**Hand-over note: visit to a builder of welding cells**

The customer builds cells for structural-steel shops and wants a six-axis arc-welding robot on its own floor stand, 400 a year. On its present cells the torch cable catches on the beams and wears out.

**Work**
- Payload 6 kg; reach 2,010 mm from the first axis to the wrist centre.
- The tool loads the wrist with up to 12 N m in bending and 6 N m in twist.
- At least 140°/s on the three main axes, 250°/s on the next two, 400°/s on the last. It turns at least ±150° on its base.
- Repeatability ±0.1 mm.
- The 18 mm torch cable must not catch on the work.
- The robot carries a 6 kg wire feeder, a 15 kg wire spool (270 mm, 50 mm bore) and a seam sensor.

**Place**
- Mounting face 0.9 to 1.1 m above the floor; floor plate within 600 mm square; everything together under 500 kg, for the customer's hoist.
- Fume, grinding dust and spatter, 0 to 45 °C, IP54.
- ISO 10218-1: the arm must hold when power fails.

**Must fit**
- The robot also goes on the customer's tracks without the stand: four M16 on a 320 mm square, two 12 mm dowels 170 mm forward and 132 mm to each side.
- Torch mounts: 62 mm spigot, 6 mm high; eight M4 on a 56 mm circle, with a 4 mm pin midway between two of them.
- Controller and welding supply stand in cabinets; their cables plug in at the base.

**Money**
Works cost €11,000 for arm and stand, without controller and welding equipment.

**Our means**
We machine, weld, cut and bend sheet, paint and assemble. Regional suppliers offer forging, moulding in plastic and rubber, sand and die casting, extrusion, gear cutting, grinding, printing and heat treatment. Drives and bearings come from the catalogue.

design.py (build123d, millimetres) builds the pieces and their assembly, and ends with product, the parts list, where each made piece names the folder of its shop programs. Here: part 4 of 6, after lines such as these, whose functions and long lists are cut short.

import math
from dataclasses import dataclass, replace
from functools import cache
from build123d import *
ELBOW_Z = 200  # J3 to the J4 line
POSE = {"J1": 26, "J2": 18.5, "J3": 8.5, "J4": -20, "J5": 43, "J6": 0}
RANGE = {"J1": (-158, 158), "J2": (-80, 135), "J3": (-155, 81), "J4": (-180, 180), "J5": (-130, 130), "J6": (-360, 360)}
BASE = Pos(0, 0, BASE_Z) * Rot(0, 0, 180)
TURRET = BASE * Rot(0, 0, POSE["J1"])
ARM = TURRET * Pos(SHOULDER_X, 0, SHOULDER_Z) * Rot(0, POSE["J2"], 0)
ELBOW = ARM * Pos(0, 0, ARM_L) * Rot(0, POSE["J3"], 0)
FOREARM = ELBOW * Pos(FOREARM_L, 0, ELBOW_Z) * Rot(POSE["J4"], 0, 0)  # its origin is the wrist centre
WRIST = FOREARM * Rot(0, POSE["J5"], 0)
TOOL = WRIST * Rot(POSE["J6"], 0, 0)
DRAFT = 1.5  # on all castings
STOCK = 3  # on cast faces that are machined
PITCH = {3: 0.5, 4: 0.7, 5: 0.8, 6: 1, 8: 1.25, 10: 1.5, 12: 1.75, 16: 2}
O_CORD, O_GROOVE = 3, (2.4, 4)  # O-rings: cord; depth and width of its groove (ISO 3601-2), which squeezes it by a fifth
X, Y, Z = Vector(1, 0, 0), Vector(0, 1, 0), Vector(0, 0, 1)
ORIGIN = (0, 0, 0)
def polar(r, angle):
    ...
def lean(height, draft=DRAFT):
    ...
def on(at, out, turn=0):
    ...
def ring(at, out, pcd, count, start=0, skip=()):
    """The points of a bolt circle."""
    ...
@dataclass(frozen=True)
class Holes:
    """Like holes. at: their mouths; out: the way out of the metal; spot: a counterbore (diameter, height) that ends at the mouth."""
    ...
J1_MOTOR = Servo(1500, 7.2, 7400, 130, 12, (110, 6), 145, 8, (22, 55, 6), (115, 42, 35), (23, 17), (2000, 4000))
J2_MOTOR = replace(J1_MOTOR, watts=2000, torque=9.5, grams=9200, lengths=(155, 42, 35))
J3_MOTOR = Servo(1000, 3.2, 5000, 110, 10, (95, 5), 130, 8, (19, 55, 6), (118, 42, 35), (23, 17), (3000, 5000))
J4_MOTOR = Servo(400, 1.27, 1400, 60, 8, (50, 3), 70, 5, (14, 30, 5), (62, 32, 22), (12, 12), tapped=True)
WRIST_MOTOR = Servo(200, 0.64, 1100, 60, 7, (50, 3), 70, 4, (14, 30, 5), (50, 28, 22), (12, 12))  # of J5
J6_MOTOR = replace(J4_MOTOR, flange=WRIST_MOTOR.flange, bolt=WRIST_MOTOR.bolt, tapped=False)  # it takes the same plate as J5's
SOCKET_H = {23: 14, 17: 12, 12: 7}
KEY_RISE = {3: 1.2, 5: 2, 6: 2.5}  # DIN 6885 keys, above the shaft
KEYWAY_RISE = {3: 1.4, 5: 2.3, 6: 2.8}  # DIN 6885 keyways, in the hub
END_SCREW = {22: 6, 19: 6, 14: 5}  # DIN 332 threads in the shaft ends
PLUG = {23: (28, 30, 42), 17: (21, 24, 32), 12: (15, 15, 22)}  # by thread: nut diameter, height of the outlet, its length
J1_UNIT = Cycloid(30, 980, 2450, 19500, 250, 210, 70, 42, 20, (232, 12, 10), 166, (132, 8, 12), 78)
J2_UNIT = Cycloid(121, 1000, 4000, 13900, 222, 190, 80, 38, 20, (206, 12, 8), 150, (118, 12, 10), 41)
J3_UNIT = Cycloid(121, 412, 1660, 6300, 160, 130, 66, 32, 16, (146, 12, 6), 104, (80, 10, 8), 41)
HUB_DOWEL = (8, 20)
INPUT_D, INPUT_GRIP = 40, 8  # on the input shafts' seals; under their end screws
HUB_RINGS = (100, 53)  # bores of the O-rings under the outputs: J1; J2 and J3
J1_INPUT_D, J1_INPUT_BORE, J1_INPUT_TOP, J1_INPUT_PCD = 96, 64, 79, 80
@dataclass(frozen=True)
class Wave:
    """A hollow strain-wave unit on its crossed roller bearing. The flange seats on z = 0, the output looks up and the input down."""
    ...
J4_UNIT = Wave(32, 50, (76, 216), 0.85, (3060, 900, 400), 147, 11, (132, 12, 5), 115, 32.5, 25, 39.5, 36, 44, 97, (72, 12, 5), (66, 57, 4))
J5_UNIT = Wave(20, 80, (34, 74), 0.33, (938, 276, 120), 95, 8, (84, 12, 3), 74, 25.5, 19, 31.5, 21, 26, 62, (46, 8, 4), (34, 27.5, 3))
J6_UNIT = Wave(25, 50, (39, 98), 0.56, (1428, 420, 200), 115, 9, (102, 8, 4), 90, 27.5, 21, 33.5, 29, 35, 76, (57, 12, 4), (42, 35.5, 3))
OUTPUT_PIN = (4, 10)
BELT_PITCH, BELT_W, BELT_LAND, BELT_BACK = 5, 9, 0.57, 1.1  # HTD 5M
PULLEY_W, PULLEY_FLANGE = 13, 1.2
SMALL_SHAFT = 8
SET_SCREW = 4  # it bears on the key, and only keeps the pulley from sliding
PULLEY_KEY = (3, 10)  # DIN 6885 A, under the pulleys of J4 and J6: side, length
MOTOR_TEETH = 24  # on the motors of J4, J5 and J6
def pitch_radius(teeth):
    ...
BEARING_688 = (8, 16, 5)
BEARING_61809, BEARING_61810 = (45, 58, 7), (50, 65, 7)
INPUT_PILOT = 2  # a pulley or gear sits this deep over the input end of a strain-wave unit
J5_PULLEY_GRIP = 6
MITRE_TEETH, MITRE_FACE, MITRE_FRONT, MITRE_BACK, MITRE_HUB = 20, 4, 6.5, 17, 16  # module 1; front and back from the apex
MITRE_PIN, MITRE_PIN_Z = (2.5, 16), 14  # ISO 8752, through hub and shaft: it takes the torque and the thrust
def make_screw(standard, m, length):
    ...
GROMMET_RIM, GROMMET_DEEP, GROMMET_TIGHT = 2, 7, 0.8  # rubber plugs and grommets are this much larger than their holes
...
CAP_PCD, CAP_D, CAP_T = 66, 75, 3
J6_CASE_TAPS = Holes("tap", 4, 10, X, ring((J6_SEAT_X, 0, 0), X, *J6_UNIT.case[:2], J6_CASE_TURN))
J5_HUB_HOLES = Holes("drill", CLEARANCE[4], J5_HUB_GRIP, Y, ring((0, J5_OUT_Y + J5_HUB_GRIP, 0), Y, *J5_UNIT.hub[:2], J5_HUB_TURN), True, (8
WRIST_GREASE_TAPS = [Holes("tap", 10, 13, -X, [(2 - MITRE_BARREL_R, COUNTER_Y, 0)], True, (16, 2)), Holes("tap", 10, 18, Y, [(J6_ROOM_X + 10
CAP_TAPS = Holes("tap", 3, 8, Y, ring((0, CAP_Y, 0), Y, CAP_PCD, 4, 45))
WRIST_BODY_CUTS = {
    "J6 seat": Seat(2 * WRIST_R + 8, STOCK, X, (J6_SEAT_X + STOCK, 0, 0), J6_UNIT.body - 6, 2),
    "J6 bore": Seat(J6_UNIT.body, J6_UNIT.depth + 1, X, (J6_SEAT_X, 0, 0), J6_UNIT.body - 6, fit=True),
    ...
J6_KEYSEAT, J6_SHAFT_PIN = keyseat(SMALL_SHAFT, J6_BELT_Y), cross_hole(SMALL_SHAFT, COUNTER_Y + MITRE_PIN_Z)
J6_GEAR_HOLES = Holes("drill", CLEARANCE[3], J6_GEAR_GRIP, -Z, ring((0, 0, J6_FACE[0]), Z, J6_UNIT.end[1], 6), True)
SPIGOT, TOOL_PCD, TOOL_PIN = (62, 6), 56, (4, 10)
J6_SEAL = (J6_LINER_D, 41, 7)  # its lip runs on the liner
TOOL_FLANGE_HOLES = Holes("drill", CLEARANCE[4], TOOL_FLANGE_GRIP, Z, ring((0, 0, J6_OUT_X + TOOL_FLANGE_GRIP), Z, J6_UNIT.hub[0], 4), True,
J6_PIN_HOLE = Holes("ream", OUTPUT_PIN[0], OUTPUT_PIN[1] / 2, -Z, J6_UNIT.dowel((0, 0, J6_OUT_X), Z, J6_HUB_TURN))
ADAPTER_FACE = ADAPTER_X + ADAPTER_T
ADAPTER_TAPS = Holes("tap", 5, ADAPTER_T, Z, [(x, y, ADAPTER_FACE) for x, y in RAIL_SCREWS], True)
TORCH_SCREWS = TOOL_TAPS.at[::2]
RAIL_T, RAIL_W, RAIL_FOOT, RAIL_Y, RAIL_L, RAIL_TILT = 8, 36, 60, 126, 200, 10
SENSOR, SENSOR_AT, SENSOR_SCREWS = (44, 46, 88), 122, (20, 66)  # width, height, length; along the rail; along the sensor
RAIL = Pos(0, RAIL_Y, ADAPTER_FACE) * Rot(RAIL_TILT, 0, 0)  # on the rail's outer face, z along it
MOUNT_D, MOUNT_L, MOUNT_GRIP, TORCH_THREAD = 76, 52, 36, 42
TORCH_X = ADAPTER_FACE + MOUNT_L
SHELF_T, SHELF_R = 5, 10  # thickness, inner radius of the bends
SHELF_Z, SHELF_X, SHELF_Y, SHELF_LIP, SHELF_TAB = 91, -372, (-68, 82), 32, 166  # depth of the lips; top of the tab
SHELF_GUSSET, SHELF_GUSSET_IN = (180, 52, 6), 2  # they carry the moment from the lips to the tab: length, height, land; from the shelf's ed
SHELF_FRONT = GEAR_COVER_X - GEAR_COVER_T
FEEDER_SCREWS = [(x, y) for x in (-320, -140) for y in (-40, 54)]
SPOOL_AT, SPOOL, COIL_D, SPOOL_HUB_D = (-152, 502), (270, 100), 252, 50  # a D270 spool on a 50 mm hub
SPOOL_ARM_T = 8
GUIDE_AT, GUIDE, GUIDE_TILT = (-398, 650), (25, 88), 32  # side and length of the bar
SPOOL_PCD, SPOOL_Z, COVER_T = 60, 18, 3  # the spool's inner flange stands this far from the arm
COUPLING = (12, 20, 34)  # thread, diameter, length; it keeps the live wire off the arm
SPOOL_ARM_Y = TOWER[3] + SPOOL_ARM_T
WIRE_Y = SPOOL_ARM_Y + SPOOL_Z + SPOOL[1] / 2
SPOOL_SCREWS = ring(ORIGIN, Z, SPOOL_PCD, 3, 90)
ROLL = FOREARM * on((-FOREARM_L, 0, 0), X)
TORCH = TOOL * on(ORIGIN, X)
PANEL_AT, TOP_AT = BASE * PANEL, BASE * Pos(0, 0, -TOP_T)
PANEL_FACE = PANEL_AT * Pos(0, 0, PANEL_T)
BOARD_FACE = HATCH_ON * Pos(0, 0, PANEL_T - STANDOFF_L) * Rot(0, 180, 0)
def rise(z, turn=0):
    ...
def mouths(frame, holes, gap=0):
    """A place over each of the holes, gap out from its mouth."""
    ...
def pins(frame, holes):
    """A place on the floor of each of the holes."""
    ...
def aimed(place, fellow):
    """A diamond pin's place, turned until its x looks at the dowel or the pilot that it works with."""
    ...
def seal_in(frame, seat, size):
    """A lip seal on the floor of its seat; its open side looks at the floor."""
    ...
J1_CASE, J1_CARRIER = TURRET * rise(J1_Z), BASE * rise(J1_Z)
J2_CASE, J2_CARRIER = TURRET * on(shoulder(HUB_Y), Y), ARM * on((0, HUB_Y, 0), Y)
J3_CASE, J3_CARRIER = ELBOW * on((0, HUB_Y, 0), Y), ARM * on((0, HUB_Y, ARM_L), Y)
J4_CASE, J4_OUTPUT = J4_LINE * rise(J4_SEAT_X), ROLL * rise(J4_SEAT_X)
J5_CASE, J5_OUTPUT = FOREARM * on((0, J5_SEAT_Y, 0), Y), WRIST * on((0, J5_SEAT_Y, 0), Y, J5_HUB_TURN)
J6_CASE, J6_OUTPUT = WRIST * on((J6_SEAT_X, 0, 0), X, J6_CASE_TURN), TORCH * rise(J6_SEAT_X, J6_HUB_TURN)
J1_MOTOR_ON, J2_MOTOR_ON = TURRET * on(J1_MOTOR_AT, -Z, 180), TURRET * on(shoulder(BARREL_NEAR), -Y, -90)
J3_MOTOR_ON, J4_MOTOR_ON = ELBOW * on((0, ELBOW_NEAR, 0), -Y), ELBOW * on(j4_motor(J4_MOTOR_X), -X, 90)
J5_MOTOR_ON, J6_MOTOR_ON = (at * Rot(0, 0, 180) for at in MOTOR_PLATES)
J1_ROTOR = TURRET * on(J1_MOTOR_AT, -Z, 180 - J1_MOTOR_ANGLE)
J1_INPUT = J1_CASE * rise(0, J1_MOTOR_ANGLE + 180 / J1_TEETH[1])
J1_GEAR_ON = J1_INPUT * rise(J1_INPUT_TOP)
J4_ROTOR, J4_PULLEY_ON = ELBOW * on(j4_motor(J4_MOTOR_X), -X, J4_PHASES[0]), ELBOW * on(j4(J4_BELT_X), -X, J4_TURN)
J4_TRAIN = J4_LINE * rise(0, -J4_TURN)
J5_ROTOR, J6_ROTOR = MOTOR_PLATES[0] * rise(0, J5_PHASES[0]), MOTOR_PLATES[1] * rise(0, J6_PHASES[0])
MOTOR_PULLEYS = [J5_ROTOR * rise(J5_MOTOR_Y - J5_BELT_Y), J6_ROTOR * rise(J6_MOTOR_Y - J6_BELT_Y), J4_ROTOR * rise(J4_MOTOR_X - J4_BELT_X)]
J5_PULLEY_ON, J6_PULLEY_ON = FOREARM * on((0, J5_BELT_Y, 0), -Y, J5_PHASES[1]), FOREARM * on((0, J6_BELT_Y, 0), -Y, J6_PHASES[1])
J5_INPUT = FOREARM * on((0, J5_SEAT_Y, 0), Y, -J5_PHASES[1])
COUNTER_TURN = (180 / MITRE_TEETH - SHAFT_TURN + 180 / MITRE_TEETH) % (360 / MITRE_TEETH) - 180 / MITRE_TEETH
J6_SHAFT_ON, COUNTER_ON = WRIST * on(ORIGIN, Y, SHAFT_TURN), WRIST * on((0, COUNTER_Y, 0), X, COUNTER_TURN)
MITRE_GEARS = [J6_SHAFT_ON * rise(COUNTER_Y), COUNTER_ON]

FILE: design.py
J6_TRAIN = WRIST * on(ORIGIN, X, 180 / J6_TEETH[1] - COUNTER_TURN * J6_TEETH[0] / J6_TEETH[1])
MITRE_PINS = [at * on((MITRE_PIN[1] / 2, 0, MITRE_PIN_Z), X) for at in MITRE_GEARS]
PULLEY_KEYS = [J4_TRAIN * on(J4_KEYSEAT.at, X, 90), J6_SHAFT_ON * on(J6_KEYSEAT.at, X, 90)]
SMALL_BEARINGS = [J5_PULLEY_ON * rise(PULLEY_W / 2 - BEARING_688[2]), J6_SHAFT_ON * rise(SHAFT_BEARING_Y), *(COUNTER_ON * rise(x) for x in COUNTER_BEARINGS)]

GEAR_COVER_ON, LID_ON = ELBOW * on((GEAR_COVER_X, 0, 0), X), ELBOW * on((ELBOW_WINDOW_AT[0], ELBOW_LID_Y - GASKET_T, ELBOW_WINDOW_AT[1]), -Y)
J4_GUIDE_ON, WRIST_BUSH_ON = GEAR_COVER_ON * on((0, ELBOW_Z, -GEAR_COVER_T), -Z), WRIST * on((J6_LINER[0][1], 0, 0), -X)
SQUEEZED, FOAM_SQUEEZED = (rise((GASKET_T - sheet) / 2) for sheet in (GASKET_SHEET, FOAM_SHEET))  # a gasket gives as much to either face
TUBE_ON, J4_FLANGE_ON = ROLL * rise(TUBE_X), ROLL * rise(J4_OUT_X)
SIDE_GASKET_ON = FOREARM * on((0, COVER_Y, 0), -Y)
SIDE_COVER_ON, CAP_ON = SIDE_GASKET_ON * rise(GASKET_T), WRIST * on((0, CAP_Y, 0), Y)
HOLDER_ON = FOREARM * on((0, *HOLDER_TAPS.at[0][1:]), HOLDER_UP)
WRIST_SPLITTER_ON = mouths(FOREARM, WRIST_SPLITTER_TAP)[0]
SENSOR_ON = TORCH * RAIL * rise(SENSOR_AT)
SPOOL_ARM_ON = TURRET * on((0, SPOOL_ARM_Y, 0), -Y)
SPOOL_ON = TURRET * on((SPOOL_AT[0], SPOOL_ARM_Y, SPOOL_AT[1]), Y)
GUIDE_ON = TURRET * on((GUIDE_AT[0], SPOOL_ARM_Y, GUIDE_AT[1]), Y, -GUIDE_TILT)
J2_BUFFER_ON, J3_BUFFER_ON, STOP_BUFFER_ON = mouths(TURRET, J2_STOP.tap)[0], mouths(ELBOW, J3_STOP.tap)[0], mouths(ELBOW, J3_BUFFER_TAP)[0]
STOP_PAD_Z = J1_STOP_RIB[1] - J1_STOP_PAD[1] / 2
STOP_PADS = [BASE * on((-J1_STOP_R, side * (J1_STOP_RIB[0] / 2 - lean(STOP_PAD_Z - TUNNEL_H)), STOP_PAD_Z), Vector(0, *polar(side, side * DRAFT))) for side in (1, -1)]
RATING_PLATE_ON = BASE * on((RATING_PLATE_AT[0], BOX_W / 2 + 2 - lean(RATING_PLATE_AT[1] + STOCK, BOX_DRAFT), RATING_PLATE_AT[1]), Vector(0, *polar(1, BOX_DRAFT)))
TUBE_BUSHES = [BASE * on((0, 0, CABLE_TUBE_Z + z), way) for z, way in zip(CABLE_TUBE[1][0][1:], (-Z, Z))]
GREASE_FITTINGS = [*mouths(BASE, J1_HOSE_TAP), mouths(BASE, J1_INLET_TAP, -J1_INLET_TAP.depth)[0] * Rot(180, 0, 0)]
J1_BEARING_ON = TURRET * Pos(*J1_MOTOR_AT[:2], J1_BEARING_Z)
WASHER_RINGS = [ARM * on(ARM_CUTS[f"{axis} ring seat"].at, -Y) for axis in ("J2", "J3")]
OUTPUT_PINS = [aimed(pins(frame, hole)[0], frame) for frame, hole in ((J4_FLANGE_ON, J4_PIN_HOLE), (WRIST, WRIST_BODY_CUTS["J5 pin"]), (TORCH, J6_PIN_HOLE))]
COUPLING_ON = GUIDE_ON * on((0, -GUIDE[0] / 2, WIRE_Y - SPOOL_ARM_Y), -Y)
GUSSETS = [rise(COLUMN_Z, 90 * k) * on((COLUMN / 2, GUSSET_T / 2, 0), -Y) for k in range(4)]
SHELF_GUSSETS = [ELBOW * on((SHELF_FRONT - SHELF_T, y, SHELF_Z + SHELF_T), Y, 180) for y in (SHELF_Y[0] + SHELF_GUSSET_IN, SHELF_Y[1] - SHELF_GUSSET_IN - SHELF_T)]
MOTOR_SOCKET, SIGNAL_SOCKET, WELD_SOCKET_ON = (PANEL_FACE * Pos(*at) for at in (*HEAVY_AT, WELD_SOCKET_AT))
WASHER_4, WASHER_5, WASHER_16, EARTH_WASHER = (4.3, 9, 0.8), (5.3, 15, 2), (17, 30, 3), (10.5, 18, 0.9)
GAS_ON, EARTH_ON = PANEL_FACE * Pos(*GAS_AT), mouths(BASE, LIFTING_TAPS)[1] * rise(EARTH_WASHER[2], -90)
END_WASHER_ON = J1_ROTOR * rise(J1_PINION[1][0][2])
INPUT_SEALS = [seal_in(TURRET, TURRET_CUTS["J2 motor seal"], INPUT_SEAL), seal_in(ELBOW, ELBOW_CUTS["J3 motor seal"], INPUT_SEAL)]
FOOT_PINS, COVER_PINS = pins(TOP_AT, TOP_DOWELS), pins(ELBOW, GEAR_CASE_DOWELS)
HUB_DOWELS = [aimed(pins(frame, hole)[0], pilot) for frame, hole, pilot in ((BASE, J1_DOWEL_HOLE, J1_CARRIER), (ARM, ARM_CUTS["J2 dowel"], J2_CARRIER), (ARM, ARM_CUTS["J3 dowel"], J3_CARRIER))]
TUBE_DOWEL_PLACES = [aimed(pins(frame, hole)[0], frame) for frame, hole in ((J4_FLANGE_ON, J4_FLANGE_DOWEL), (FOREARM, ROOT_DOWEL))]
HUB_RING_PLACES = [mouth * rise(-O_GROOVE[0] / 2) for mouth in (J1_CARRIER, J2_CARRIER, J3_CARRIER)]
CORE_PLUG_PLACES, WINDOW_PLUGS = ([ARM * on((x, y, z), way) for x, z in CORE_PLUGS] for y, way in ((ARM_NEAR, Y), (ARM_WINDOW_Y, -Y)))
SMALL_PLUGS = mouths(BASE, BASE_VENTS) + mouths(ELBOW, KEY_HOLE)
HARNESS_GROMMET_ON, TURRET_GROMMET_ON = TURRET * on((HARNESS_PORT[0], TOWER[2], HARNESS_PORT[1]), -Y), TURRET * rise(TOWER_Z[1])
ELBOW_GROMMET_ON = ELBOW * on((LEAD_SLOT_AT[0], ELBOW_NEAR + STOCK, LEAD_SLOT_AT[1]), Y)
WRIST_GROMMET_ON = FOREARM * on((WRIST_PORT_X, SIDE_IN - WRIST_WALL, 0), -Y)
BRACKET_ON = ELBOW * BRACKET_AT
CLIPS = [mouths(TURRET, TURRET_CLIP_TAPS)[0] * rise(0, 90), *mouths(ARM, ARM_CLIP_TAPS), mouths(BRACKET_ON, BRACKET_TAP)[0] * rise(0, -90)]
LEAD_CLIP_ON, SENSOR_CLIP_ON = mouths(ELBOW, LEAD_CLIP_TAP)[0] * rise(0, -90), mouths(ELBOW, SENSOR_CLIP_TAP)[0] * rise(0, -90)


def plug_on(motor, m, k, turn):
    return motor * on(m.ports[k], X, turn)


# By thread; the power plugs come first.
PLUGS = {
    23: {"J1 power": plug_on(J1_MOTOR_ON, J1_MOTOR, 0, 180), "J2 power": plug_on(J2_MOTOR_ON, J2_MOTOR, 0, 90), "J3 power": plug_on(J3_MOTOR_ON, J3_MOTOR, 0, 0)},
    17: {"J1 encoder": plug_on(J1_MOTOR_ON, J1_MOTOR, 1, 180), "J2 encoder": plug_on(J2_MOTOR_ON, J2_MOTOR, 1, 180), "J3 encoder": plug_on(J3_MOTOR_ON, J3_MOTOR, 1, 0)},
    12: {f"{axis} {kind}": plug_on(at, m, k, turn) for axis, at, m, turns in (("J4", J4_MOTOR_ON, J4_MOTOR, (0, 0)), ("J5", J5_MOTOR_ON, WRIST_MOTOR, (90, 45)), ("J6", J6_MOTOR_ON, J6_MOTOR, (90, 45))) for k, (kind, turn) in enumerate(zip(("power", "encoder"), turns))},
}

CAP, BUTTON, BOLT, GRUB = "ISO4762", "ISO7380", "ISO4017", "ISO4026"


def flat_holes(points, z, out=Z):
    return Holes("drill", 0, 0, out, [(p[0], p[1], z) for p in points])


def motor_screws(at, m):
    return [at * on((p.X, p.Y, -m.flange), -Z) for p in m.bolts]


def grub_screw(at, d, key):
    """Its tip bears on the key."""
    return at * on((d / 2 + KEY_RISE[key] + 4, 0, 0), X)


# What each set of screws holds: body, standard, thread, length, places.
# All are set with medium threadlocker, which also seals through holes; those on the reducers are class 12.9. The locker is not drawn
FASTENERS = {
    "pedestal": ("base", BOLT, 16, 40, mouths(rise(SOLE_T), PEDESTAL_FOOT_HOLES, WASHER_16[2])),
    "pedestal top": ("base", CAP, COLUMN_CAP_TAPS.d, 40, mouths(TOP_AT, TOP_HOLES)),
    "base": ("base", BOLT, 16, 45, mouths(BASE, FOOT_HOLES, WASHER_16[2])),
    "panel": ("base", BUTTON, 5, 12, mouths(BASE, PANEL_TAPS, GASKET_T + PANEL_T)),
    "sockets": ("base", CAP, 4, 16, mouths(PANEL_FACE, flat_holes(HEAVY_HOLES, HEAVY_FLANGE))),
    "board": ("base", BUTTON, 3, 6, mouths(BOARD_FACE, flat_holes(STANDOFFS, BOARD_T))),
    "hatch": ("base", BUTTON, 4, 10, mouths(BASE, HATCH_TAPS, GASKET_T + PANEL_T)),
    "earth": ("base", BOLT, 10, 20, [EARTH_ON * rise(2)]),
    "harness clamp": ("base", CAP, CLAMP_THREAD[0], 20, mouths(BASE, CLAMP_HOLE)),
    "J1 hub": ("base", CAP, 12, 40, mouths(BASE, J1_HUB_HOLES)),
    "J1 case": ("turret", CAP, 10, 35, mouths(TURRET, J1_CASE_TAPS, J1_UNIT.flange)),
    "J1 gear": ("J1 input", CAP, 6, 16, mouths(J1_GEAR_ON, J1_GEAR_HOLES)),
    "J1 pinion": ("J1 rotor", CAP, 6, 20, [END_WASHER_ON * rise(END_WASHER[2])]),
    "J1 motor": ("turret", CAP, 8, 25, motor_screws(J1_MOTOR_ON, J1_MOTOR)),
    "J2 case": ("turret", CAP, 8, 35, mouths(TURRET, J2_CASE_TAPS, J2_UNIT.flange)),
    "J2 motor": ("turret", CAP, 8, 25, motor_screws(J2_MOTOR_ON, J2_MOTOR)),
    "J2 input": ("J2 rotor", CAP, 6, 20, [J2_MOTOR_ON * rise(J2_MOTOR.shaft[1] + 1 + INPUT_GRIP)]),
    "J2 hub": ("arm", CAP, 10, 40, mouths(ARM, ARM_CUTS["J2 bolts"], WASHER_RING[1])),
    "hoist blank": ("turret", CAP, HOIST_TAP.d, 25, mouths(TURRET, HOIST_TAP)),
    "turret clip": ("turret", CAP, 6, 12, [CLIPS[0] * rise(2)]),
    "arm clips": ("arm", CAP, 6, 12, [at * rise(2) for at in CLIPS[1:-1]]),
    "arm front": ("arm", CAP, 6, 12, mouths(ARM, ARM_FRONT_TAPS)[len(ARM_BOSSES):]),
    "bracket": ("elbow", CAP, 6, 16, mouths(ELBOW, BRACKET_TAPS, BRACKET_T)),
    "bracket clip": ("elbow", CAP, 6, 12, [CLIPS[-1] * rise(2)]),
    "lead clip": ("elbow", CAP, 6, 12, [LEAD_CLIP_ON * rise(2)]),
    "sensor clip": ("elbow", CAP, 6, 12, [SENSOR_CLIP_ON * rise(2)]),
    "J3 case": ("elbow", CAP, 6, 30, mouths(ELBOW, J3_CASE_TAPS, J3_UNIT.flange)),
    "J3 motor": ("elbow", CAP, 8, 25, motor_screws(J3_MOTOR_ON, J3_MOTOR)),
    "J3 input": ("J3 rotor", CAP, 6, 20, [J3_MOTOR_ON * rise(J3_MOTOR.shaft[1] + 1 + INPUT_GRIP)]),
    "stop buffer": ("elbow", CAP, BUFFER_SCREW, 40, [STOP_BUFFER_ON * rise(BUFFER_GRIP)]),
    "J3 hub": ("arm", CAP, 8, 40, mouths(ARM, ARM_CUTS["J3 bolts"], WASHER_RING[1])),
    "J4 shaft": ("J4 input", CAP, 4, 12, mouths(J4_TRAIN, J4_SHAFT_HOLES)),
    "J4 case": ("elbow", CAP, 5, 20, mouths(ELBOW, J4_CASE_TAPS, J4_UNIT.flange)),
    "J4 motor": ("elbow", CAP, 5, 20, mouths(ELBOW, J4_MOTOR_HOLES, WASHER_5[2])),
    "J4 motor pulley": ("J4 rotor", GRUB, 4, 4, [grub_screw(MOTOR_PULLEYS[2], *J4_MOTOR.shaft[::2])]),
    "J4 pulley": ("J4 input", GRUB, 4, 4, [grub_screw(J4_PULLEY_ON, J4_PULLEY_BORE, PULLEY_KEY[0])]),
    "gear cover": ("elbow", CAP, 5, 20, mouths(GEAR_COVER_ON, GEAR_COVER_HOLES)),
    "elbow splitter": ("elbow", BUTTON, 4, 10, mouths(LID_ON, flat_holes(SPLITTER_SCREWS, PANEL_T))),
    "elbow lid": ("elbow", BUTTON, 4, 10, mouths(ELBOW, ELBOW_LID_TAPS, GASKET_T + PANEL_T)),
    "J4 flange": ("forearm", CAP, 5, 16, mouths(J4_FLANGE_ON, J4_FLANGE_HOLES)),
    "tube": ("forearm", CAP, 6, 20, mouths(J4_FLANGE_ON, TUBE_SCREW_HOLES)),
    "wrist arm": ("forearm", CAP, 6, 25, mouths(FOREARM, ROOT_TAPS, TUBE_FLANGE_T[1])),
    "J5 case": ("forearm", CAP, 3, 16, mouths(FOREARM, J5_CASE_TAPS, J5_UNIT.flange)),
    "J5 pulley": ("J5 input", CAP, 3, 10, [J5_PULLEY_ON * on(p, Z) for p in ring((0, 0, INPUT_PILOT - PULLEY_W / 2 + J5_PULLEY_GRIP), Z, J5_UNIT.end[1], 6)]),
    "J5 motor": ("forearm", CAP, 4, 12, motor_screws(J5_MOTOR_ON, WRIST_MOTOR)),
    "J6 motor": ("forearm", CAP, 4, 12, motor_screws(J6_MOTOR_ON, J6_MOTOR)),
    "J5 plate": ("forearm", CAP, 4, 12, mouths(FOREARM, MOTOR_PLATE_TAPS[0], MOTOR_PLATE_T + WASHER_4[2])),
    "J6 plate": ("forearm", CAP, 4, 12, mouths(FOREARM, MOTOR_PLATE_TAPS[1], MOTOR_PLATE_T + WASHER_4[2])),
    "J5 motor pulley": ("J5 rotor", GRUB, 4, 4, [grub_screw(MOTOR_PULLEYS[0], *WRIST_MOTOR.shaft[::2])]),
    "J6 motor pulley": ("J6 rotor", GRUB, 4, 4, [grub_screw(MOTOR_PULLEYS[1], *J6_MOTOR.shaft[::2])]),
    "J6 pulley": ("J6 shaft", GRUB, 4, 4, [grub_screw(J6_PULLEY_ON, SMALL_SHAFT, PULLEY_KEY[0])]),
    "wrist splitter": ("forearm", CAP, 4, 25, [WRIST_SPLITTER_ON * rise(WRIST_SPLITTER[2])]),
    "side cover": ("forearm", CAP, 4, 30, mouths(SIDE_COVER_ON, SIDE_COVER_HOLES)),
    "holder": ("forearm", BUTTON, 4, 10, mouths(FOREARM, HOLDER_TAPS, HOLDER_T)),
    "blanks": ("forearm", BUTTON, 5, 6, mouths(FOREARM, FIXTURE_TAPS)),
    "J5 hub": ("wrist", CAP, 4, 16, mouths(WRIST, J5_HUB_HOLES)),
    "cap": ("wrist", BUTTON, 3, 8, mouths(WRIST, CAP_TAPS, CAP_T)),
    "J6 gear": ("J6 input", CAP, 3, 12, mouths(J6_TRAIN, J6_GEAR_HOLES)),
    "J6 case": ("wrist", CAP, 4, 16, mouths(WRIST, J6_CASE_TAPS, J6_UNIT.flange)),
    "tool flange": ("flange", CAP, 4, 12, mouths(TORCH, TOOL_FLANGE_HOLES)),
    "collision mount": ("flange", CAP, 4, 50, mouths(TORCH, flat_holes([tuple(p) for p in TORCH_SCREWS], ADAPTER_FACE + MOUNT_GRIP))),

    "rail": ("flange", CAP, 5, 16, mouths(TORCH, ADAPTER_TAPS, RAIL_T)),
    "sensor": ("flange", BUTTON, 4, 16, [SENSOR_ON * on((0, -RAIL_T, z), -Y) for z in SENSOR_SCREWS]),
    "shelf": ("elbow", CAP, 6, 12, mouths(GEAR_COVER_ON, GEAR_COVER_TAPS_OUT, SHELF_T)),
    "feeder": ("elbow", CAP, 6, 16, mouths(ELBOW, flat_holes(FEEDER_SCREWS, SHELF_Z, -Z))),
    "spool arm": ("turret", CAP, 8, 20, mouths(TURRET, SPOOL_TAPS, SPOOL_ARM_T)),
    "spool holder": ("turret", CAP, 8, 20, mouths(SPOOL_ON, flat_holes([tuple(p) for p in SPOOL_SCREWS], -SPOOL_ARM_T, -Z))),
    "wire guide": ("turret", CAP, 8, 20, [GUIDE_ON * on((0, 0, -SPOOL_ARM_T), -Z)]),
}
SCREW_NAMES = {CAP: "Cap screw", BUTTON: "Button screw", BOLT: "Bolt", GRUB: "Set screw"}
FOOT_WASHERS = mouths(rise(SOLE_T), PEDESTAL_FOOT_HOLES) + mouths(BASE, FOOT_HOLES)
PLATE_WASHERS = [at for taps in MOTOR_PLATE_TAPS for at in mouths(FOREARM, taps, MOTOR_PLATE_T)]
GREASE_PORTS = [(TURRET, J1_GREASE_TAP), (TURRET, J2_GREASE_TAPS), (ELBOW, J3_GREASE_TAP), (ARM, ARM_GREASE_TAPS), (BASE, J1_INLET_TAP), *((WRIST, tap) for tap in WRIST_GREASE_TAPS)]
GREASE_PLUGS = [at for port in GREASE_PORTS for at in mouths(*port)]


def screws(standard, m, length):
    return [at * make_screw(standard, m, length) for _, *size, places in FASTENERS.values() if size == [standard, m, length] for at in places]


def copies(piece, places):
    return [at * piece for at in places]


def world(frame, point=ORIGIN):
    return list((frame * Pos(*point)).position)


def aim(frame, direction=Z):
    return list(Vector(world(frame, direction)) - frame.position)


# ================================================================== pieces
def made(name, material, finish, **more):
    return {name: {"folder": name.lower().replace(" ", "_"), "material": material, "finish": finish, **more}}


def bought(name, what, finish, material, grams, threads=(), **more):
    return {name: {"bought": what, "finish": finish, "material": material, "grams": round(grams, 1), **({"threads": list(threads)} if threads else {}), **more}}


def diamond_pin_piece(name, size):
    return bought(name, "diamond locating pin {} x {}, hardened and ground, shank p6, head f7".format(*size), "steel", "steel", 0.005 * size[0] ** 2 * size[1])


def thread(d, start, way, length, male=False, pitch=None):
    return {"male": male, "d": d, "pitch": pitch or PITCH[d], "from": list(Vector(start)), "to": list(Vector(start) + way * length)}


def threads(d, points, way, length):
    return [thread(d, p, way, length) for p in points]


def motor_pieces(name, m):
    what = f"AC servo motor {m.watts} W 220 V, {m.torque} N m at {m.rpm[0]} rpm, {m.rpm[1]} rpm top, {m.frame} {'tapped ' if m.tapped else ''}flange, with keyed shaft, 24 V brake and absolute encoder"
    (d, length, _), sockets = m.shaft, [[thread(size, at, X, SOCKET_H[size], True, 1)] for size, at in zip(m.sockets, m.ports)]
    return {
        **bought(f"{name} housing", what, "black paint", "aluminium", 0.24 * m.grams, threads(m.bolt, m.bolts, -Z, m.flange) if m.tapped else ()),
        **bought(f"{name} stator", what, "copper", "electrical steel", 0.3 * m.grams),
        **bought(f"{name} bearings", what, "steel", "bearing steel", 0.03 * m.grams),
        **bought(f"{name} rotor", what, "steel", "steel", 0.18 * m.grams, [thread(END_SCREW[d], (0, 0, length), -Z, 2.5 * END_SCREW[d])]),
        **bought(f"{name} brake", what, "black paint", "steel", 0.2 * m.grams, sockets[0]),
        **bought(f"{name} encoder", what, "black plastic", "PA6", 0.05 * m.grams, sockets[1]),
    }


def cycloid_pieces(axis, u, input_threads=()):
    what = f"cycloidal reducer, {'hollow' if input_threads else 'solid'}, {u.ratio} to 1, {u.torque} N m, with main bearings for {u.tilt} N m of tilt"
    return {
        **bought(f"{axis} reducer case", what, "blackened steel", "steel", 0.34 * u.grams),
        **bought(f"{axis} reducer O-ring", what, "black rubber", "rubber NBR", 5),
        **bought(f"{axis} reducer bearings", what, "steel", "bearing steel", 0.05 * u.grams),
        **bought(f"{axis} reducer discs", what, "steel", "bearing steel", 0.18 * u.grams),
        **bought(f"{axis} reducer carrier", what, "steel", "steel", 0.36 * u.grams, threads(u.hub[2], ring(ORIGIN, Z, *u.hub[:2]), Z, 2 * u.hub[2])),
        **bought(f"{axis} reducer input", what, "steel", "steel", 0.07 * u.grams, input_threads),
    }


def wave_pieces(axis, u):
    what = f"strain wave reducer with hollow input shaft and crossed roller bearing, size {u.size}, {u.ratio}:1, {u.torque[0]} N m"
    return {
        **bought(f"{axis} reducer housing", what, "steel", "steel", u.grams[0]),
        **bought(f"{axis} reducer output", what, "steel", "steel", u.grams[1], threads(u.hub[2], ring((0, 0, u.top), Z, *u.hub[:2]), -Z, 2.5 * u.hub[2])),
        **bought(f"{axis} reducer input", what, "steel", "steel", u.grams[2], threads(u.end[2], ring((0, 0, -u.bottom), Z, u.end[1], 6), Z, u.bottom - u.depth - 1)),
    }


def seal_piece(name, size, rubber="nbr"):
    return bought(name, "rotary shaft seal {} x {} x {}, type A, {}".format(*size, rubber), "black rubber", f"rubber {rubber.upper()}", size[1] / 3)


def pulley_piece(name, teeth, bore, key, flanges):
    roof = bore / 2 + KEYWAY_RISE[key]
    set_screw = thread(SET_SCREW, (roof, 0, 0), X, pitch_radius(teeth) - roof - 3)
    return bought(name, f"timing pulley HTD 5M, {teeth} teeth, 9 mm belt, {flanges}, bore {bore} with a {key} mm keyway", "aluminium", "aluminium", teeth**2 / 20, [set_screw])


def bearing_pieces(name, size, kind, grams):
    what = "thin section bearing {} x {} x {}, radial, {}".format(*size, kind)
    return {**bought(f"{name} inner", what, "steel", "bearing steel", grams / 3), **bought(f"{name} outer", what, "steel", "bearing steel", 2 * grams / 3)}


def clip_piece(name, d):
    return bought(name, f"rubber-lined cable clip {d}, M6", "black rubber", "steel", 0.7 * d)


def buffer_piece(name, size, stud, grams):
    return bought(name, "polyurethane buffer {} x {} on a steel plate, stud M{}".format(*size, stud[0]), "black rubber", "steel", grams, [thread(stud[0], ORIGIN, -Z, stud[1], True)])


def belt_piece(name, belt):
    return bought(name, f"timing belt round-tooth 5 mm, 9 wide, endless, {belt[0] * BELT_PITCH} long, {belt[0]} teeth", "black rubber", "rubber CR", belt[0] / 6)


# The A356 links are ordered from the foundry solution treated and aged (T6).
S235, S355, IRON, A356, ALU, C45, GEAR_STEEL = "mild steel S235", "structural steel S355", "ductile iron", "aluminium A356", "aluminium 6061-T6", "steel C45", "case-hardening steel 16MnCr5"
WHITE, BLACK = "#eceae4 paint", "#161616 paint"
MOTOR_SET = "heavy-duty connector, size 24B, six keyed modules to 40 A 500 V, bulkhead socket with hood"
HEAVY_SET = "heavy-duty connector, size 10B, three keyed signal modules, bulkhead socket with hood"
WELD_SET = "welding cable socket 70-95, 500 A, with nut and plug"
GAS_SET = "bulkhead union for 8 mm gas hose, with nut"
TORCH_SET = "robot MIG torch, through-arm, 350 A, long 22 degree neck"
FEEDER_SET = "robot wire feeder, four rolls, 24 V 80 W, with gas valve"
HOLDER_SET = "wire spool holder, 50 mm hub with drag brake and cover"
SENSOR_SET = "laser seam sensor 24 V 5 W, with spatter shield"
WIRE_SET = "welding wire 1.2 mm, 15 kg on a D270 spool"
PIECES = {
    **made("Sole plate", S235, "#2c302e paint"),
    **made("Pedestal foot", S235, BLACK),
    **made("Column", S235, BLACK),
    **made("Gusset", S235, BLACK),
    **made("Pedestal top", S235, BLACK),
    **made("Base", IRON, BLACK),
    **made("Cable tube", C45, "steel"),
    **made("Panel gasket", "foam", "black rubber"),
    **made("Connector panel", "steel DC01", BLACK),
    **made("Battery board", "FR4", "green"),
    **made("Turret", IRON, WHITE),
    **made("J1 gear", GEAR_STEEL, "steel"),
    **made("J1 pinion", GEAR_STEEL, "steel"),
    **made("End washer", S235, "steel"),
    **made("Lower arm", A356, WHITE),
    **made("Elbow housing", A356, WHITE),
    **made("Elbow lid", "steel DC01", WHITE),
    **made("Harness bracket", S355, BLACK),
    **made("Liner bush", "acetal (POM)", "black plastic"),
    **made("J4 shaft", C45, "steel"),
    **made("Tube bush", "acetal (POM)", "black plastic"),
    **made("Gear gasket", "rubber NBR", "black rubber"),
    **made("Gear cover", ALU, WHITE),
    **made("J4 liner", ALU, "aluminium"),
    **made("J4 flange", ALU, WHITE),
    **made("Forearm tube", A356, WHITE),
    **made("Wrist arm", A356, WHITE),
    **made("Motor plate", ALU, "aluminium"),
    **made("Side gasket", "rubber NBR", "black rubber"),
    **made("Side cover", A356, WHITE),
    **made("Cable holder", S355, BLACK),
    **made("Wrist body", A356, WHITE),
    **made("J6 shaft", C45, "steel"),
    **made("Countershaft", GEAR_STEEL, "steel"),
    **made("Spacer", "free-cutting steel 11SMnPb30", "steel"),
    **made("J6 gear", GEAR_STEEL, "steel"),
    **made("J6 liner", C45, "steel"),
    **made("Wrist cap", ALU, WHITE),
    **made("Tool flange", C45, "blackened steel"),
    **made("Torch adapter", ALU, "aluminium"),
    **made("Sensor rail", "aluminium 5052-H32", "aluminium"),
    **made("Feeder shelf", S355, WHITE),
    **made("Spool arm", S355, BLACK),
    **made("Wire guide", ALU, BLACK),
    **made("Lid gasket", "foam", "black rubber"),
    **made("Pulley spacer", "free-cutting steel 11SMnPb30", "steel"),
    **made("J2 washer ring", S355, "zinc steel"),
    **made("J3 washer ring", S355, "zinc steel"),
    **made("Battery cover", "steel DC01", BLACK),
    **made("Battery gasket", "foam", "black rubber"),
    **made("Column cap", S235, BLACK),
    **made("Shelf gusset", S355, WHITE),
    **made("J4 guide", "PA12", "black plastic"),
    **made("Wrist bush", "acetal (POM)", "black plastic"),
    **motor_pieces("J1 motor", J1_MOTOR),
    **motor_pieces("J2 motor", J2_MOTOR),
    **motor_pieces("J3 motor", J3_MOTOR),
    **motor_pieces("J4 motor", J4_MOTOR),
    **motor_pieces("Wrist motor", WRIST_MOTOR),
    **motor_pieces("J6 motor", J6_MOTOR),
    **cycloid_pieces("J1", J1_UNIT, threads(6, ring((0, 0, J1_INPUT_TOP), Z, J1_INPUT_PCD, 6), -Z, 8)),
    **cycloid_pieces("J2", J2_UNIT),
    **cycloid_pieces("J3", J3_UNIT),
    **wave_pieces("J4", J4_UNIT),
    **wave_pieces("J5", J5_UNIT),
    **wave_pieces("J6", J6_UNIT),
    **seal_piece("Tube seal", TUBE_SEAL),
    **seal_piece("J1 seal", J1_SEAL, "fkm"),  # its lip runs at up to 8.6 m/s
    **seal_piece("Input seal", INPUT_SEAL),
    **seal_piece("Shaft seal", SHAFT_SEAL),
    **seal_piece("J6 seal", J6_SEAL),
    **{name: {"bought": f"ORING {bore}x{O_CORD}"} for name, bore in zip(("J1 hub O-ring", "Arm hub O-ring"), HUB_RINGS)},
    "Pinion O-ring": {"bought": f"ORING {END_RING}x{O_CORD}"},
    **pulley_piece("Motor pulley", MOTOR_TEETH, *WRIST_MOTOR.shaft[::2], "two flanges"),
    **pulley_piece("J4 pulley", J4_BELT[2], J4_PULLEY_BORE, PULLEY_KEY[0], "one flange"),
    **pulley_piece("J6 pulley", J6_BELT[2], SMALL_SHAFT, PULLEY_KEY[0], "one flange"),
    **bought("J5 pulley", f"timing pulley HTD 5M, {J5_BELT[2]} teeth, 9 mm belt, one flange, bored and drilled to order", "aluminium", "aluminium", 42),
    **belt_piece("J4 belt", J4_BELT),
    **belt_piece("J5 belt", J5_BELT),
    **belt_piece("J6 belt", J6_BELT),
    **bought("Mitre gear", f"mitre gear, module 1, {MITRE_TEETH} teeth, bore {SMALL_SHAFT}, cross-drilled {MITRE_PIN[0]}, hardened", "steel", "steel", 15),
    **bought("Mitre pin", "slotted spring pin ISO 8752 {} x {}, heavy duty, 4.38 kN".format(*MITRE_PIN), "oiled spring steel", "spring steel", 0.4, flexible=True),
    **bought("Pulley key", "parallel key DIN6885 A {0} x {0} x {1}, steel C45".format(*PULLEY_KEY), "bright steel", C45, 0.7),
    **bearing_pieces("J1 bearing", BEARING_61810, "open, 6.8 kN", 52),
    **bearing_pieces("J4 bearing", BEARING_61809, "shielded both sides, 6.6 kN", 40),
    "Bearing 688 inner": {"bought": "BEARING 688"},
    "Bearing 688 outer": {"bought": "BEARING 688"},
    "Washer M16": {"bought": "ISO7089 M16"},
    "Washer M4": {"bought": "ISO7089 M4"},
    **bought("Washer M5", "thick washer DIN 7349, 5.3 x 15 x 2, zinc steel", "zinc steel", "steel", 2.4),
    "Lock nut M4": {"bought": "ISO10511 M4"},
    **bought("Earth washer", "serrated lock washer M10, DIN 6798 A", "zinc steel", "steel", 1),
    **bought("Standoff", f"self-clinching standoff M3 x {STANDOFF_L}, blind thread, steel", "zinc steel", "steel", 0.6, [thread(3, (0, 0, STANDOFF_L), -Z, STANDOFF_THREAD)]),
    # Each joint has one round locator, a dowel or a pilot; the pin that clocks it is a diamond pin
    **{name: {"bought": "ISO2338 {}x{}".format(*size)} for name, size in (("Foot dowel", FOOT_DOWEL), ("Cover dowel", SMALL_DOWEL))},
    **diamond_pin_piece("Foot diamond pin", FOOT_DOWEL),
    **diamond_pin_piece("Cover diamond pin", SMALL_DOWEL),
    **diamond_pin_piece("Hub dowel", HUB_DOWEL),
    **diamond_pin_piece("Tube dowel", SMALL_DOWEL),
    **diamond_pin_piece("Output pin", OUTPUT_PIN),
    **diamond_pin_piece("Tool pin", TOOL_PIN),
    **{f"{SCREW_NAMES[standard]} M{m}x{length}": {"bought": f"{standard} M{m}x{length}"} for _, standard, m, length, _ in FASTENERS.values()},
    **bought("Stop buffer", "polyurethane buffer {} x {} on a steel bush, for an M{} cap screw".format(*BUFFER, BUFFER_SCREW), "black rubber", "steel", 75),
    **buffer_piece("J2 buffer", J2_STOP.size, J2_STOP.stud, 300),
    **buffer_piece("J3 buffer", J3_STOP.size, J3_STOP.stud, 130),
    **buffer_piece("Rear buffer", REAR_BUFFER, REAR_BUFFER_STUD, 300),
    **bought("Stop pad", "crush pad {} x {} x {}, corrugated aluminium honeycomb, pre-crushed, {} kN over {} mm".format(*J1_STOP_PAD, *J1_STOP_CRUSH), "aluminium", "aluminium", 23),
    **bought("Rating plate", "self-adhesive rating plate {} x {} x {}, anodised aluminium".format(*RATING_PLATE), "aluminium", "aluminium", 5.6),
    **bought("Grease plug", "grease port plug M10, steel, with sealing washer", "zinc steel", "steel", 7, [thread(10, ORIGIN, -Z, 8, True)]),
    **bought("Grease fitting", "straight union M10 for an 8 mm grease hose, steel", "zinc steel", "steel", 20, [thread(10, ORIGIN, -Z, 8, True)]),
    **bought("Core plug", f"rubber blanking plug {CORE_PLUG_D}", "black rubber", "rubber", 3),
    **bought("Window plug", f"rubber blanking plug {ARM_WINDOW_D}", "black rubber", "rubber", 16),
    **bought("Small plug", f"rubber blanking plug {SMALL_PLUG_D}", "black rubber", "rubber", 0.6),
    **bought("Hump plug", f"rubber blanking plug {HUMP_PLUG_D}", "black rubber", "rubber", 2),
    **bought("Harness grommet", f"split rubber grommet {HARNESS_PORT_D}, for a {BUNDLE_D} mm bundle", "black rubber", "rubber NBR", 20),
    **bought("Turret grommet", f"split rubber grommet {LEAD_PORT_D}, for four leads", "black rubber", "rubber NBR", 20),
    **bought("Elbow grommet", "split rubber grommet {} x {}, for four leads".format(*LEAD_SLOT), "black rubber", "rubber NBR", 25),
    **bought("Wrist grommet", f"split rubber grommet {WRIST_PORT_D}, for two leads", "black rubber", "rubber NBR", 8),
    **bought("Harness clamp", f"rubber-lined pipe clamp {CLAMP_D}, with an M{CLAMP_THREAD[0]} nut", "zinc steel", "steel", 65, [thread(CLAMP_THREAD[0], ORIGIN, Z, CLAMP_THREAD[1])]),
    **clip_piece("Harness clip", BUNDLE_D),
    **clip_piece("Lead clip", LEADS_D),
    **clip_piece("Sensor clip", SENSOR_LEAD_D),
    **bought("Motor socket", MOTOR_SET, "#8d9092 paint", "aluminium", 320),
    **bought("Motor plug", MOTOR_SET, "#8d9092 paint", "aluminium", 420),
    **bought("Heavy socket", HEAVY_SET, "#8d9092 paint", "aluminium", 190),
    **bought("Heavy plug", HEAVY_SET, "#8d9092 paint", "aluminium", 260),
    **bought("Welding socket", WELD_SET, "black rubber", "brass", 210, [thread(WELD_SOCKET_D, ORIGIN, -Z, 16, True, 1.5)]),
    **bought("Welding socket nut", WELD_SET, "black plastic", "PA6", 6, [thread(WELD_SOCKET_D, ORIGIN, -Z, 6, False, 1.5)]),
    **bought("Gas fitting", GAS_SET, "nickel", "brass", 50, [thread(GAS_D, ORIGIN, -Z, 22, True, 1)]),
    **bought("Gas fitting nut", GAS_SET, "nickel", "brass", 10, [thread(GAS_D, ORIGIN, -Z, 6, False, 1)]),
    **bought("Earth lug", "tubular cable lug 35 mm2, M10", "tin", "copper", 16),
    **{f"Plug M{size}": {"bought": f"angled circular plug M{size}, keyed, {amps} A", "finish": "black plastic", "material": "zinc", "grams": size**2 // 6, "threads": [thread(size, ORIGIN, Z, SOCKET_H[size], False, 1)]} for size, amps in ((23, 30), (17, 4), (12, 12))},
    **bought("Elbow splitter", "potted harness splitter: two keyed inlet plugs, four keyed outlets, four leads", "black plastic", "PA6", 160, threads(4, [(x, y, 0) for x, y in SPLITTER_SCREWS], -Z, 10)),
    **bought("Wrist splitter", "potted harness splitter: two keyed inlet plugs, four leads", "black plastic", "PA6", 35),
    **bought("Collision mount", "torch collision mount, hollow, with normally closed contact", "aluminium", "aluminium", 600, [thread(TORCH_THREAD, (0, 0, TORCH_X), -Z, 14, False, 1.5)]),
    **bought("Torch body", TORCH_SET, "#1c2033 plastic", "PA6", 650, [thread(TORCH_THREAD, (0, 0, TORCH_X), -Z, 12, True, 1.5)]),
    **bought("Torch nut", TORCH_SET, "#6e1d3a plastic", "PA6", 60),
    **bought("Torch neck", TORCH_SET, "stainless steel", "stainless steel", 620),
    **bought("Contact tip", TORCH_SET, "copper", "copper", 40),
    **bought("Gas nozzle", TORCH_SET, "copper", "copper", 90),
    **bought("Seam sensor", SENSOR_SET, "#1c2033 paint", "aluminium", 380, threads(4, [(0, 0, z) for z in SENSOR_SCREWS], Y, 10)),
    **bought("Sensor shield", SENSOR_SET, "#2d4a80 paint", "aluminium", 90),
    **bought("Feeder frame", FEEDER_SET, "black plastic", "PA6", 4300, threads(6, [(x, y, SHELF_Z + SHELF_T) for x, y in FEEDER_SCREWS], Z, 12)),
    **bought("Feeder case", FEEDER_SET, "#b3122a plastic", "ABS", 450),
    **bought("Feeder window", FEEDER_SET, "clear", "PC", 40),
    **bought("Feed roll", FEEDER_SET, "steel", "steel", 290),
    **bought("Conduit coupling", f"insulating quick coupling for a wire conduit, M{COUPLING[0]}", "black plastic", "PA6", 15, [thread(COUPLING[0], ORIGIN, -Z, GUIDE[0], True)]),
    **bought("Spool cover", HOLDER_SET, "#8c8a86 plastic", "PP", 450),
    **bought("Spool axle", HOLDER_SET, "zinc steel", "steel", 700, threads(8, SPOOL_SCREWS, Z, COVER_T + 10)),
    **bought("Spool hub", HOLDER_SET, "black plastic", "PA6", 230, [thread(SPOOL_HUB_D, (0, 0, SPOOL_Z + SPOOL[1]), Z, 10, True, 2)]),
    **bought("Spool nut", HOLDER_SET, "black plastic", "PA6", 35, [thread(SPOOL_HUB_D, (0, 0, SPOOL_Z + SPOOL[1]), Z, 10, False, 2)]),
    **bought("Spool", WIRE_SET, "#1b1b1d plastic", "PS", 700),
    **bought("Wire coil", WIRE_SET, "copper", "steel", 15000),
}


# ================================================================== bodies, joints and drives
def each(name, *numbers):
    return [f"{name}-{k}" for k in numbers]


def the(*names):
    return [f"{name}-1" for name in names]


def screwed(*roles):
    """The names of the screws in these sets."""
    names, counts = [], {}
    for role, (_, standard, m, length, places) in FASTENERS.items():
        piece = f"{SCREW_NAMES[standard]} M{m}x{length}"
        counts[piece] = counts.get(piece, 0) + len(places)
        names += each(piece, *range(counts[piece] - len(places) + 1, counts[piece] + 1)) if role in roles else []
    return names


def plugs(axis):
    return [f"Plug M{size}-{k + 1}" for size, named in PLUGS.items() for k, name in enumerate(named) if name.startswith(axis)]


def stator(name):
    return the(*(f"{name} {part}" for part in ("housing", "stator", "bearings", "brake", "encoder")))


def case(axis):
    return the(*(f"{axis} reducer {part}" for part in ("case", "O-ring", "bearings")))


def carrier(axis):
    return the(f"{axis} reducer discs", f"{axis} reducer carrier")


SPOOL_HOLDER, TORCH_PARTS = the("Spool cover", "Spool axle", "Spool hub"), the("Torch body", "Torch nut", "Torch neck", "Contact tip", "Gas nozzle")
FEEDER_PARTS = the("Feeder frame", "Feeder case", "Feeder window") + each("Feed roll", 1, 2, 3, 4)
BODIES = {
    "base": the("Sole plate", "Base") + carrier("J1"),
    "turret": the("Turret", "Tube seal", "J1 seal", "J1 bearing outer", "Input seal", "J2 buffer", "Rear buffer", "Harness grommet", "Turret grommet", "Harness clip", "Spool arm", "Wire guide", "Conduit coupling", "Spool cover", "Spool axle") + each("Grease plug", 1, 2, 3) + case("J1") + case("J2") + stator("J1 motor") + stator("J2 motor") + plugs("J1") + plugs("J2"),
    "arm": the("Lower arm", "J2 washer ring", "J3 washer ring") + each("Arm hub O-ring", 1, 2) + each("Core plug", 1, 2) + each("Window plug", 1, 2) + each("Grease plug", 5, 6) + each("Hub dowel", 2, 3) + each("Harness clip", 2, 3, 4) + carrier("J2") + carrier("J3"),
    "elbow": the("Elbow housing", "Lid gasket", "Elbow lid", "Elbow splitter", "Elbow grommet", "Harness bracket", "Lead clip", "J4 belt", "J4 bearing outer", "Gear gasket", "Gear cover", "J4 liner", "J4 guide", "J4 reducer housing", "J3 buffer", "Stop buffer", "Sensor clip", "Feeder shelf") + each("Shelf gusset", 1, 2) + each("Input seal", 2) + each("Grease plug", 4) + each("Small plug", 5) + each("Harness clip", 5) + each("Washer M5", 1, 2, 3, 4) + the("Cover dowel", "Cover diamond pin") + case("J3") + stator("J3 motor") + stator("J4 motor") + plugs("J3") + plugs("J4") + FEEDER_PARTS,
    "forearm": the("J4 reducer output", "Output pin", "J4 flange", "Liner bush", "Forearm tube", "Wrist arm", "Hump plug", "J5 belt", "J6 belt", "Wrist splitter", "Wrist grommet", "Side gasket", "Side cover", "Cable holder", "J5 reducer housing") + each("Washer M4", 1, 2, 3, 4) + each("Tube dowel", 1, 2) + each("Motor plate", 1, 2) + stator("Wrist motor") + stator("J6 motor") + plugs("J5") + plugs("J6"),
    "wrist": the("J5 reducer output", "Wrist body", "J6 reducer housing", "J6 liner", "Wrist bush", "Shaft seal", "Wrist cap") + each("Output pin", 2) + each("Grease plug", 8, 9) + each("Bearing 688 outer", 2, 3, 4),
    "flange": the("J6 reducer output", "Tool flange", "J6 seal", "Tool pin", "Torch adapter", "Collision mount", "Sensor rail", "Seam sensor", "Sensor shield") + each("Output pin", 3) + TORCH_PARTS,
    "J1 input": the("J1 reducer input", "J1 gear"),
    "J1 rotor": the("J1 motor rotor", "J1 pinion", "End washer", "Pinion O-ring", "J1 bearing inner"),
    "J2 rotor": the("J2 motor rotor", "J2 reducer input"),
    "J3 rotor": the("J3 motor rotor", "J3 reducer input"),
    "J4 input": the("J4 reducer input", "J4 shaft", "Pulley key", "J4 pulley", "J4 bearing inner"),
    "J4 rotor": the("J4 motor rotor") + each("Motor pulley", 3),
    "J5 input": the("J5 reducer input", "J5 pulley", "Bearing 688 outer"),
    "J5 rotor": the("Wrist motor rotor", "Motor pulley"),
    "J6 input": the("J6 reducer input", "J6 gear"),
    "J6 counter": the("Countershaft") + each("Mitre gear", 2) + each("Mitre pin", 2) + each("Spacer", 1, 2) + each("Bearing 688 inner", 3, 4),
    "J6 shaft": the("J6 shaft", "J6 pulley", "Pulley spacer", "Mitre gear", "Mitre pin") + each("Pulley key", 2) + each("Bearing 688 inner", 1, 2),
    "J6 rotor": the("J6 motor rotor") + each("Motor pulley", 2),
    "spool": the("Spool hub", "Spool nut", "Spool", "Wire coil"),
}
BODIES = {body: names + screwed(*(role for role, row in FASTENERS.items() if row[0] == body)) for body, names in BODIES.items()}

JOINS = [
    ["Column-1", "Pedestal foot-1", "weld"],  # MAG fillet welds, 6 mm legs, here and below
    ["Column-1", "Column cap-1", "weld"],
    *([gusset, other, "weld"] for gusset in each("Gusset", 1, 2, 3, 4) for other in the("Column", "Pedestal foot")),
    *([gusset, "Feeder shelf-1", "weld"] for gusset in each("Shelf gusset", 1, 2)),  # 4 mm legs, on their inner sides
    # Dowels (m6 in H7), keys (in P9 seats), spring pins, shaft seals (0.3 over their bores) and the small ball bearings' rings (light fits) stand at their nominal sizes
    # The standoffs are clinched: the cover flows into a groove under their heads
    *([piece, seat, "press"] for seat, pieces in {
        "Pedestal top-1": the("Foot dowel", "Foot diamond pin"),
        "Base-1": the("Cable tube", "Hub dowel") + each("Small plug", 1, 2, 3, 4),
        "Battery cover-1": each("Standoff", 1, 2, 3, 4),
        "Turret-1": the("Tube seal", "J1 seal", "Input seal", "Harness grommet", "Turret grommet"),
        "J1 pinion-1": the("J1 bearing inner"),
        "Lower arm-1": each("Hub dowel", 2, 3) + each("Core plug", 1, 2) + each("Window plug", 1, 2),
        "Elbow housing-1": each("Input seal", 2) + each("Small plug", 5) + the("Cover dowel", "Cover diamond pin", "Elbow grommet"),
        "J4 shaft-1": the("J4 bearing inner", "Pulley key"),
        "J6 liner-1": the("Wrist bush"),
        "J4 flange-1": the("Output pin", "Tube dowel", "Liner bush"),
        "Wrist body-1": the("J6 liner", "Shaft seal") + each("Output pin", 2),
        "Wrist arm-1": each("Tube dowel", 2) + the("Hump plug", "Wrist grommet"),
        "J6 shaft-1": each("Bearing 688 inner", 1, 2) + each("Pulley key", 2) + the("Mitre pin"),
        "Countershaft-1": each("Bearing 688 inner", 3, 4) + each("Mitre pin", 2),
        **{f"Mitre gear-{k}": each("Mitre pin", k) for k in (1, 2)},
        "Tool flange-1": the("Tool pin", "J6 seal") + each("Output pin", 3),
    }.items() for piece in pieces),
    *([bush, "Cable tube-1", "snap"] for bush in each("Tube bush", 1, 2)),
    # with retaining compound
    ["J4 liner-1", "Gear cover-1", "glue"],
    ["J1 bearing outer-1", "Turret-1", "glue"],
    ["J4 bearing outer-1", "Elbow housing-1", "glue"],
    ["Bearing 688 outer-1", "J5 pulley-1", "glue"],
    *([piece, "Wrist body-1", "glue"] for piece in each("Bearing 688 outer", 2, 3, 4)),
    # with polyurethane adhesive
    *([pad, "Base-1", "glue"] for pad in each("Stop pad", 1, 2)),
    ["J4 guide-1", "Gear cover-1", "glue"],
    # with its own adhesive film
    ["Rating plate-1", "Base-1", "glue"],
    *([roll, "Feeder frame-1", "press"] for roll in each("Feed roll", 1, 2, 3, 4)),
    ["Feeder window-1", "Feeder case-1", "glue"],
]
# The flanges of motors and strain-wave units, the forearm tube, the wrist cap, the elbow splitter and the heads of the motor shafts' end screws are bedded in liquid sealant, which is not drawn


def hinge(name, carried_by, moves, frame, axis=Z, **more):
    travel = {"range": [end - POSE[name] for end in RANGE[name]]} if name in RANGE else {}
    return {"name": name, "type": "hinge", "on": carried_by, "moves": moves, "at": world(frame), "axis": aim(frame, axis), **travel, **more}


# The ranges are the bare arm's. Buffers stand beyond both ends of J1, J2 and J3; the controller keeps those of the wrist.
# Its data for this tool narrow them: J5 to -85 and +100 degrees, which keeps the adapter 20 mm from the wrist arm at every J6,
# and J6 to 180 each way for the sensor's lead and the torch cable
JOINTS = [
    hinge("J1", "base", "turret", J1_CASE),
    hinge("J2", "turret", "arm", J2_CASE),
    hinge("J3", "arm", "elbow", J3_CASE),
    hinge("J4", "elbow", "forearm", J4_CASE),
    hinge("J5", "forearm", "wrist", J5_CASE),
    hinge("J6", "wrist", "flange", J6_CASE),
    *(hinge(body, link, body, frame) for body, link, frame in (
        ("J1 input", "turret", J1_INPUT), ("J1 rotor", "turret", J1_ROTOR), ("J2 rotor", "turret", J2_MOTOR_ON), ("J3 rotor", "elbow", J3_MOTOR_ON),
        ("J4 input", "elbow", J4_CASE), ("J4 rotor", "elbow", J4_ROTOR), ("J5 input", "forearm", J5_INPUT), ("J5 rotor", "forearm", J5_ROTOR),
        ("J6 input", "wrist", J6_CASE), ("J6 counter", "wrist", COUNTER_ON), ("J6 shaft", "wrist", J6_SHAFT_ON), ("J6 rotor", "forearm", J6_ROTOR),
    )),
    hinge("spool", "turret", "spool", SPOOL_ON, holds_by=the("Spool hub", "Spool axle")),
]


def geared(follows, drive, ratio, *between, **more):
    return {"follows": follows, "drive": drive, **({"ratio": ratio} if ratio else {}), "between": list(between), **more}


COUPLES = [
    geared("J1 input", "J1", -J1_UNIT.ratio, *the("J1 reducer input", "J1 reducer carrier"), unit=True),
    geared("J1 rotor", "J1 input", J1_TEETH[1] / J1_TEETH[0], *the("J1 pinion", "J1 gear")),
    geared("J2 rotor", "J2", -J2_UNIT.ratio, *the("J2 reducer input", "J2 reducer carrier"), unit=True),
    geared("J3 rotor", "J3", J3_UNIT.ratio, *the("J3 reducer input", "J3 reducer carrier"), unit=True),
    geared("J4 input", "J4", -J4_UNIT.ratio, *the("J4 reducer input", "J4 reducer output"), unit=True),
    geared("J4 rotor", "J4 input", None, "Motor pulley-3", "J4 pulley-1", belt="J4 belt-1"),
    geared("J5 input", "J5", -J5_UNIT.ratio, *the("J5 reducer input", "J5 reducer output"), unit=True),
    geared("J5 rotor", "J5 input", None, *the("Motor pulley", "J5 pulley"), belt="J5 belt-1"),
    geared("J6 input", "J6", -J6_UNIT.ratio, *the("J6 reducer input", "J6 reducer output"), unit=True),
    geared("J6 counter", "J6 input", -J6_TEETH[1] / J6_TEETH[0], *the("Countershaft", "J6 gear")),
    geared("J6 shaft", "J6 counter", -1, *each("Mitre gear", 1, 2)),
    geared("J6 rotor", "J6 shaft", None, "Motor pulley-2", "J6 pulley-1", belt="J6 belt-1"),
]


REDUCER_SHARE, GEAR_SHARE, BELT_SHARE = 0.85, 0.96, 0.97  # of the torque that each passes on
J6_PEAK = 50  # N m: the amplifier holds J6 to this, for the sake of the mitre gears


def drive(axis, name, m, gain, u, speed, most=math.inf, **more):
    """The lesser of what the reducer bears and what the motor gives through the stages before it (gain), less the reducer's drag."""
    drag, limits = (u.drag, u.torque) if isinstance(u, Wave) else (0, (u.torque, 2.5 * u.torque))
    rated, peak = (math.floor(min((times * m.torque * gain - drag) * u.ratio * REDUCER_SHARE, limit, most)) for times, limit in zip((1, 3), limits))
    return {"joint": axis, "by": the(f"{name} stator", f"{name} rotor"), "rated": rated, "peak": peak, "speed": speed, "brake": True, **more}


def belt_gain(belt):
    return BELT_SHARE * belt[2] / belt[1]


DRIVES = [
    drive("J1", "J1 motor", J1_MOTOR, GEAR_SHARE * J1_TEETH[1] / J1_TEETH[0], J1_UNIT, 160),
    drive("J2", "J2 motor", J2_MOTOR, 1, J2_UNIT, 160),
    drive("J3", "J3 motor", J3_MOTOR, 1, J3_UNIT, 160),
    drive("J4", "J4 motor", J4_MOTOR, belt_gain(J4_BELT), J4_UNIT, 300),
    drive("J5", "Wrist motor", WRIST_MOTOR, belt_gain(J5_BELT), J5_UNIT, 300),
    drive("J6", "J6 motor", J6_MOTOR, belt_gain(J6_BELT) * GEAR_SHARE**2 * J6_TEETH[1] / J6_TEETH[0], J6_UNIT, 500, J6_PEAK, **{"with": "J5"}),
]

# ================================================================== cables
LINKS = {"base": BASE, "turret": TURRET, "arm": ARM, "elbow": ELBOW, "forearm": FOREARM, "wrist": WRIST, "flange": TOOL}


def along(body, *points, frame=None):
    """Stations of a cable on one body: (x, y, z), or (x, y, z, direction)."""
    frame = frame or LINKS[body]
    return [(body, Vector(world(frame, p[:3])), Vector(aim(frame, p[3].normalized())) if len(p) > 3 else None) for p in points]


def directed(stations):
    """Where no direction is given, the cable runs evenly between its neighbours."""
    p = [stations[0][1], *(at for _, at, _ in stations), stations[-1][1]]
    return [(body, at, way or ((p[k + 2] - at).normalized() + (at - p[k]).normalized() if 0 < k < len(stations) - 1 else p[k + 2] - p[k]).normalized()) for k, (body, at, way) in enumerate(stations)]


def strand(stations, offset):
    """One cable of a bundle: it keeps its place beside the bundle's middle."""
    moved, side, before = [], Vector(aim(BASE, offset)), Z
    for body, at, way in directed(stations):
        side, before = side - (before + way) * (side.dot(way) / (1 + before.dot(way))), way
        moved.append((body, at + side, way))
    return moved


def cable(d, *stretches, finish="black rubber"):
    return {"d": d, "finish": finish, "through": [[body, list(at), list(way)] for body, at, way in directed([s for stretch in stretches for s in stretch])]}


def into(body, name):
    """The end of a lead, in its plug."""
    size = next(size for size, named in PLUGS.items() if name in named)
    return along(body, (PLUG[size][2], 0, PLUG[size][1], -X), frame=PLUGS[size][name])


def behind(socket, dx, dy, depth=14):
    return along("base", (dx, dy, -depth, -Z), frame=socket)


def in_clamp(y, z):
    return along("base", (0, y, CLAMP_EYE + z, X), frame=BASE * Pos(*CLAMP_AT))


def up_the_tube(x, y):
    return along("base", (x, y, CABLE_TUBE_Z - 8, Z), (x, y, ROOF_Z, Z))


def from_elbow_splitter(x, y=-74):
    return along("elbow", (x, y, ELBOW_WINDOW_AT[1] - SPLITTER[1] / 2, -Z))


def gland(k, way):
    x, y, d = SPLITTER_GLANDS[k]
    return along("elbow", (x, y, 0.75 * d, way), frame=LID_ON)


def from_wrist_splitter(across, y, way):
    """A place on its top (way: z) or on its back (way: along x)."""
    (x, z), (long, high, _) = WRIST_SPLITTER_AT, WRIST_SPLITTER
    return along("forearm", (x + across, y, z + high / 2, way) if way.Z else (x - long / 2, y, z + across, way))


def through_grommet(body, frame, lead):
    return along(body, (*lead[:2], -GROMMET_DEEP, Z), (*lead[:2], GROMMET_RIM, Z), frame=frame)


def turret_lead(k):
    return through_grommet("turret", TURRET_GROMMET_ON, TURRET_LEADS[k])


def elbow_lead(k):
    return through_grommet("elbow", ELBOW_GROMMET_ON, ELBOW_LEADS[k])


def clip_station(body, clip, way, d=BUNDLE_D, offset=(0, 0)):
    x, y, z = clip_eye(d)
    return along(body, (x + offset[0], y, z + offset[1], way), frame=clip)
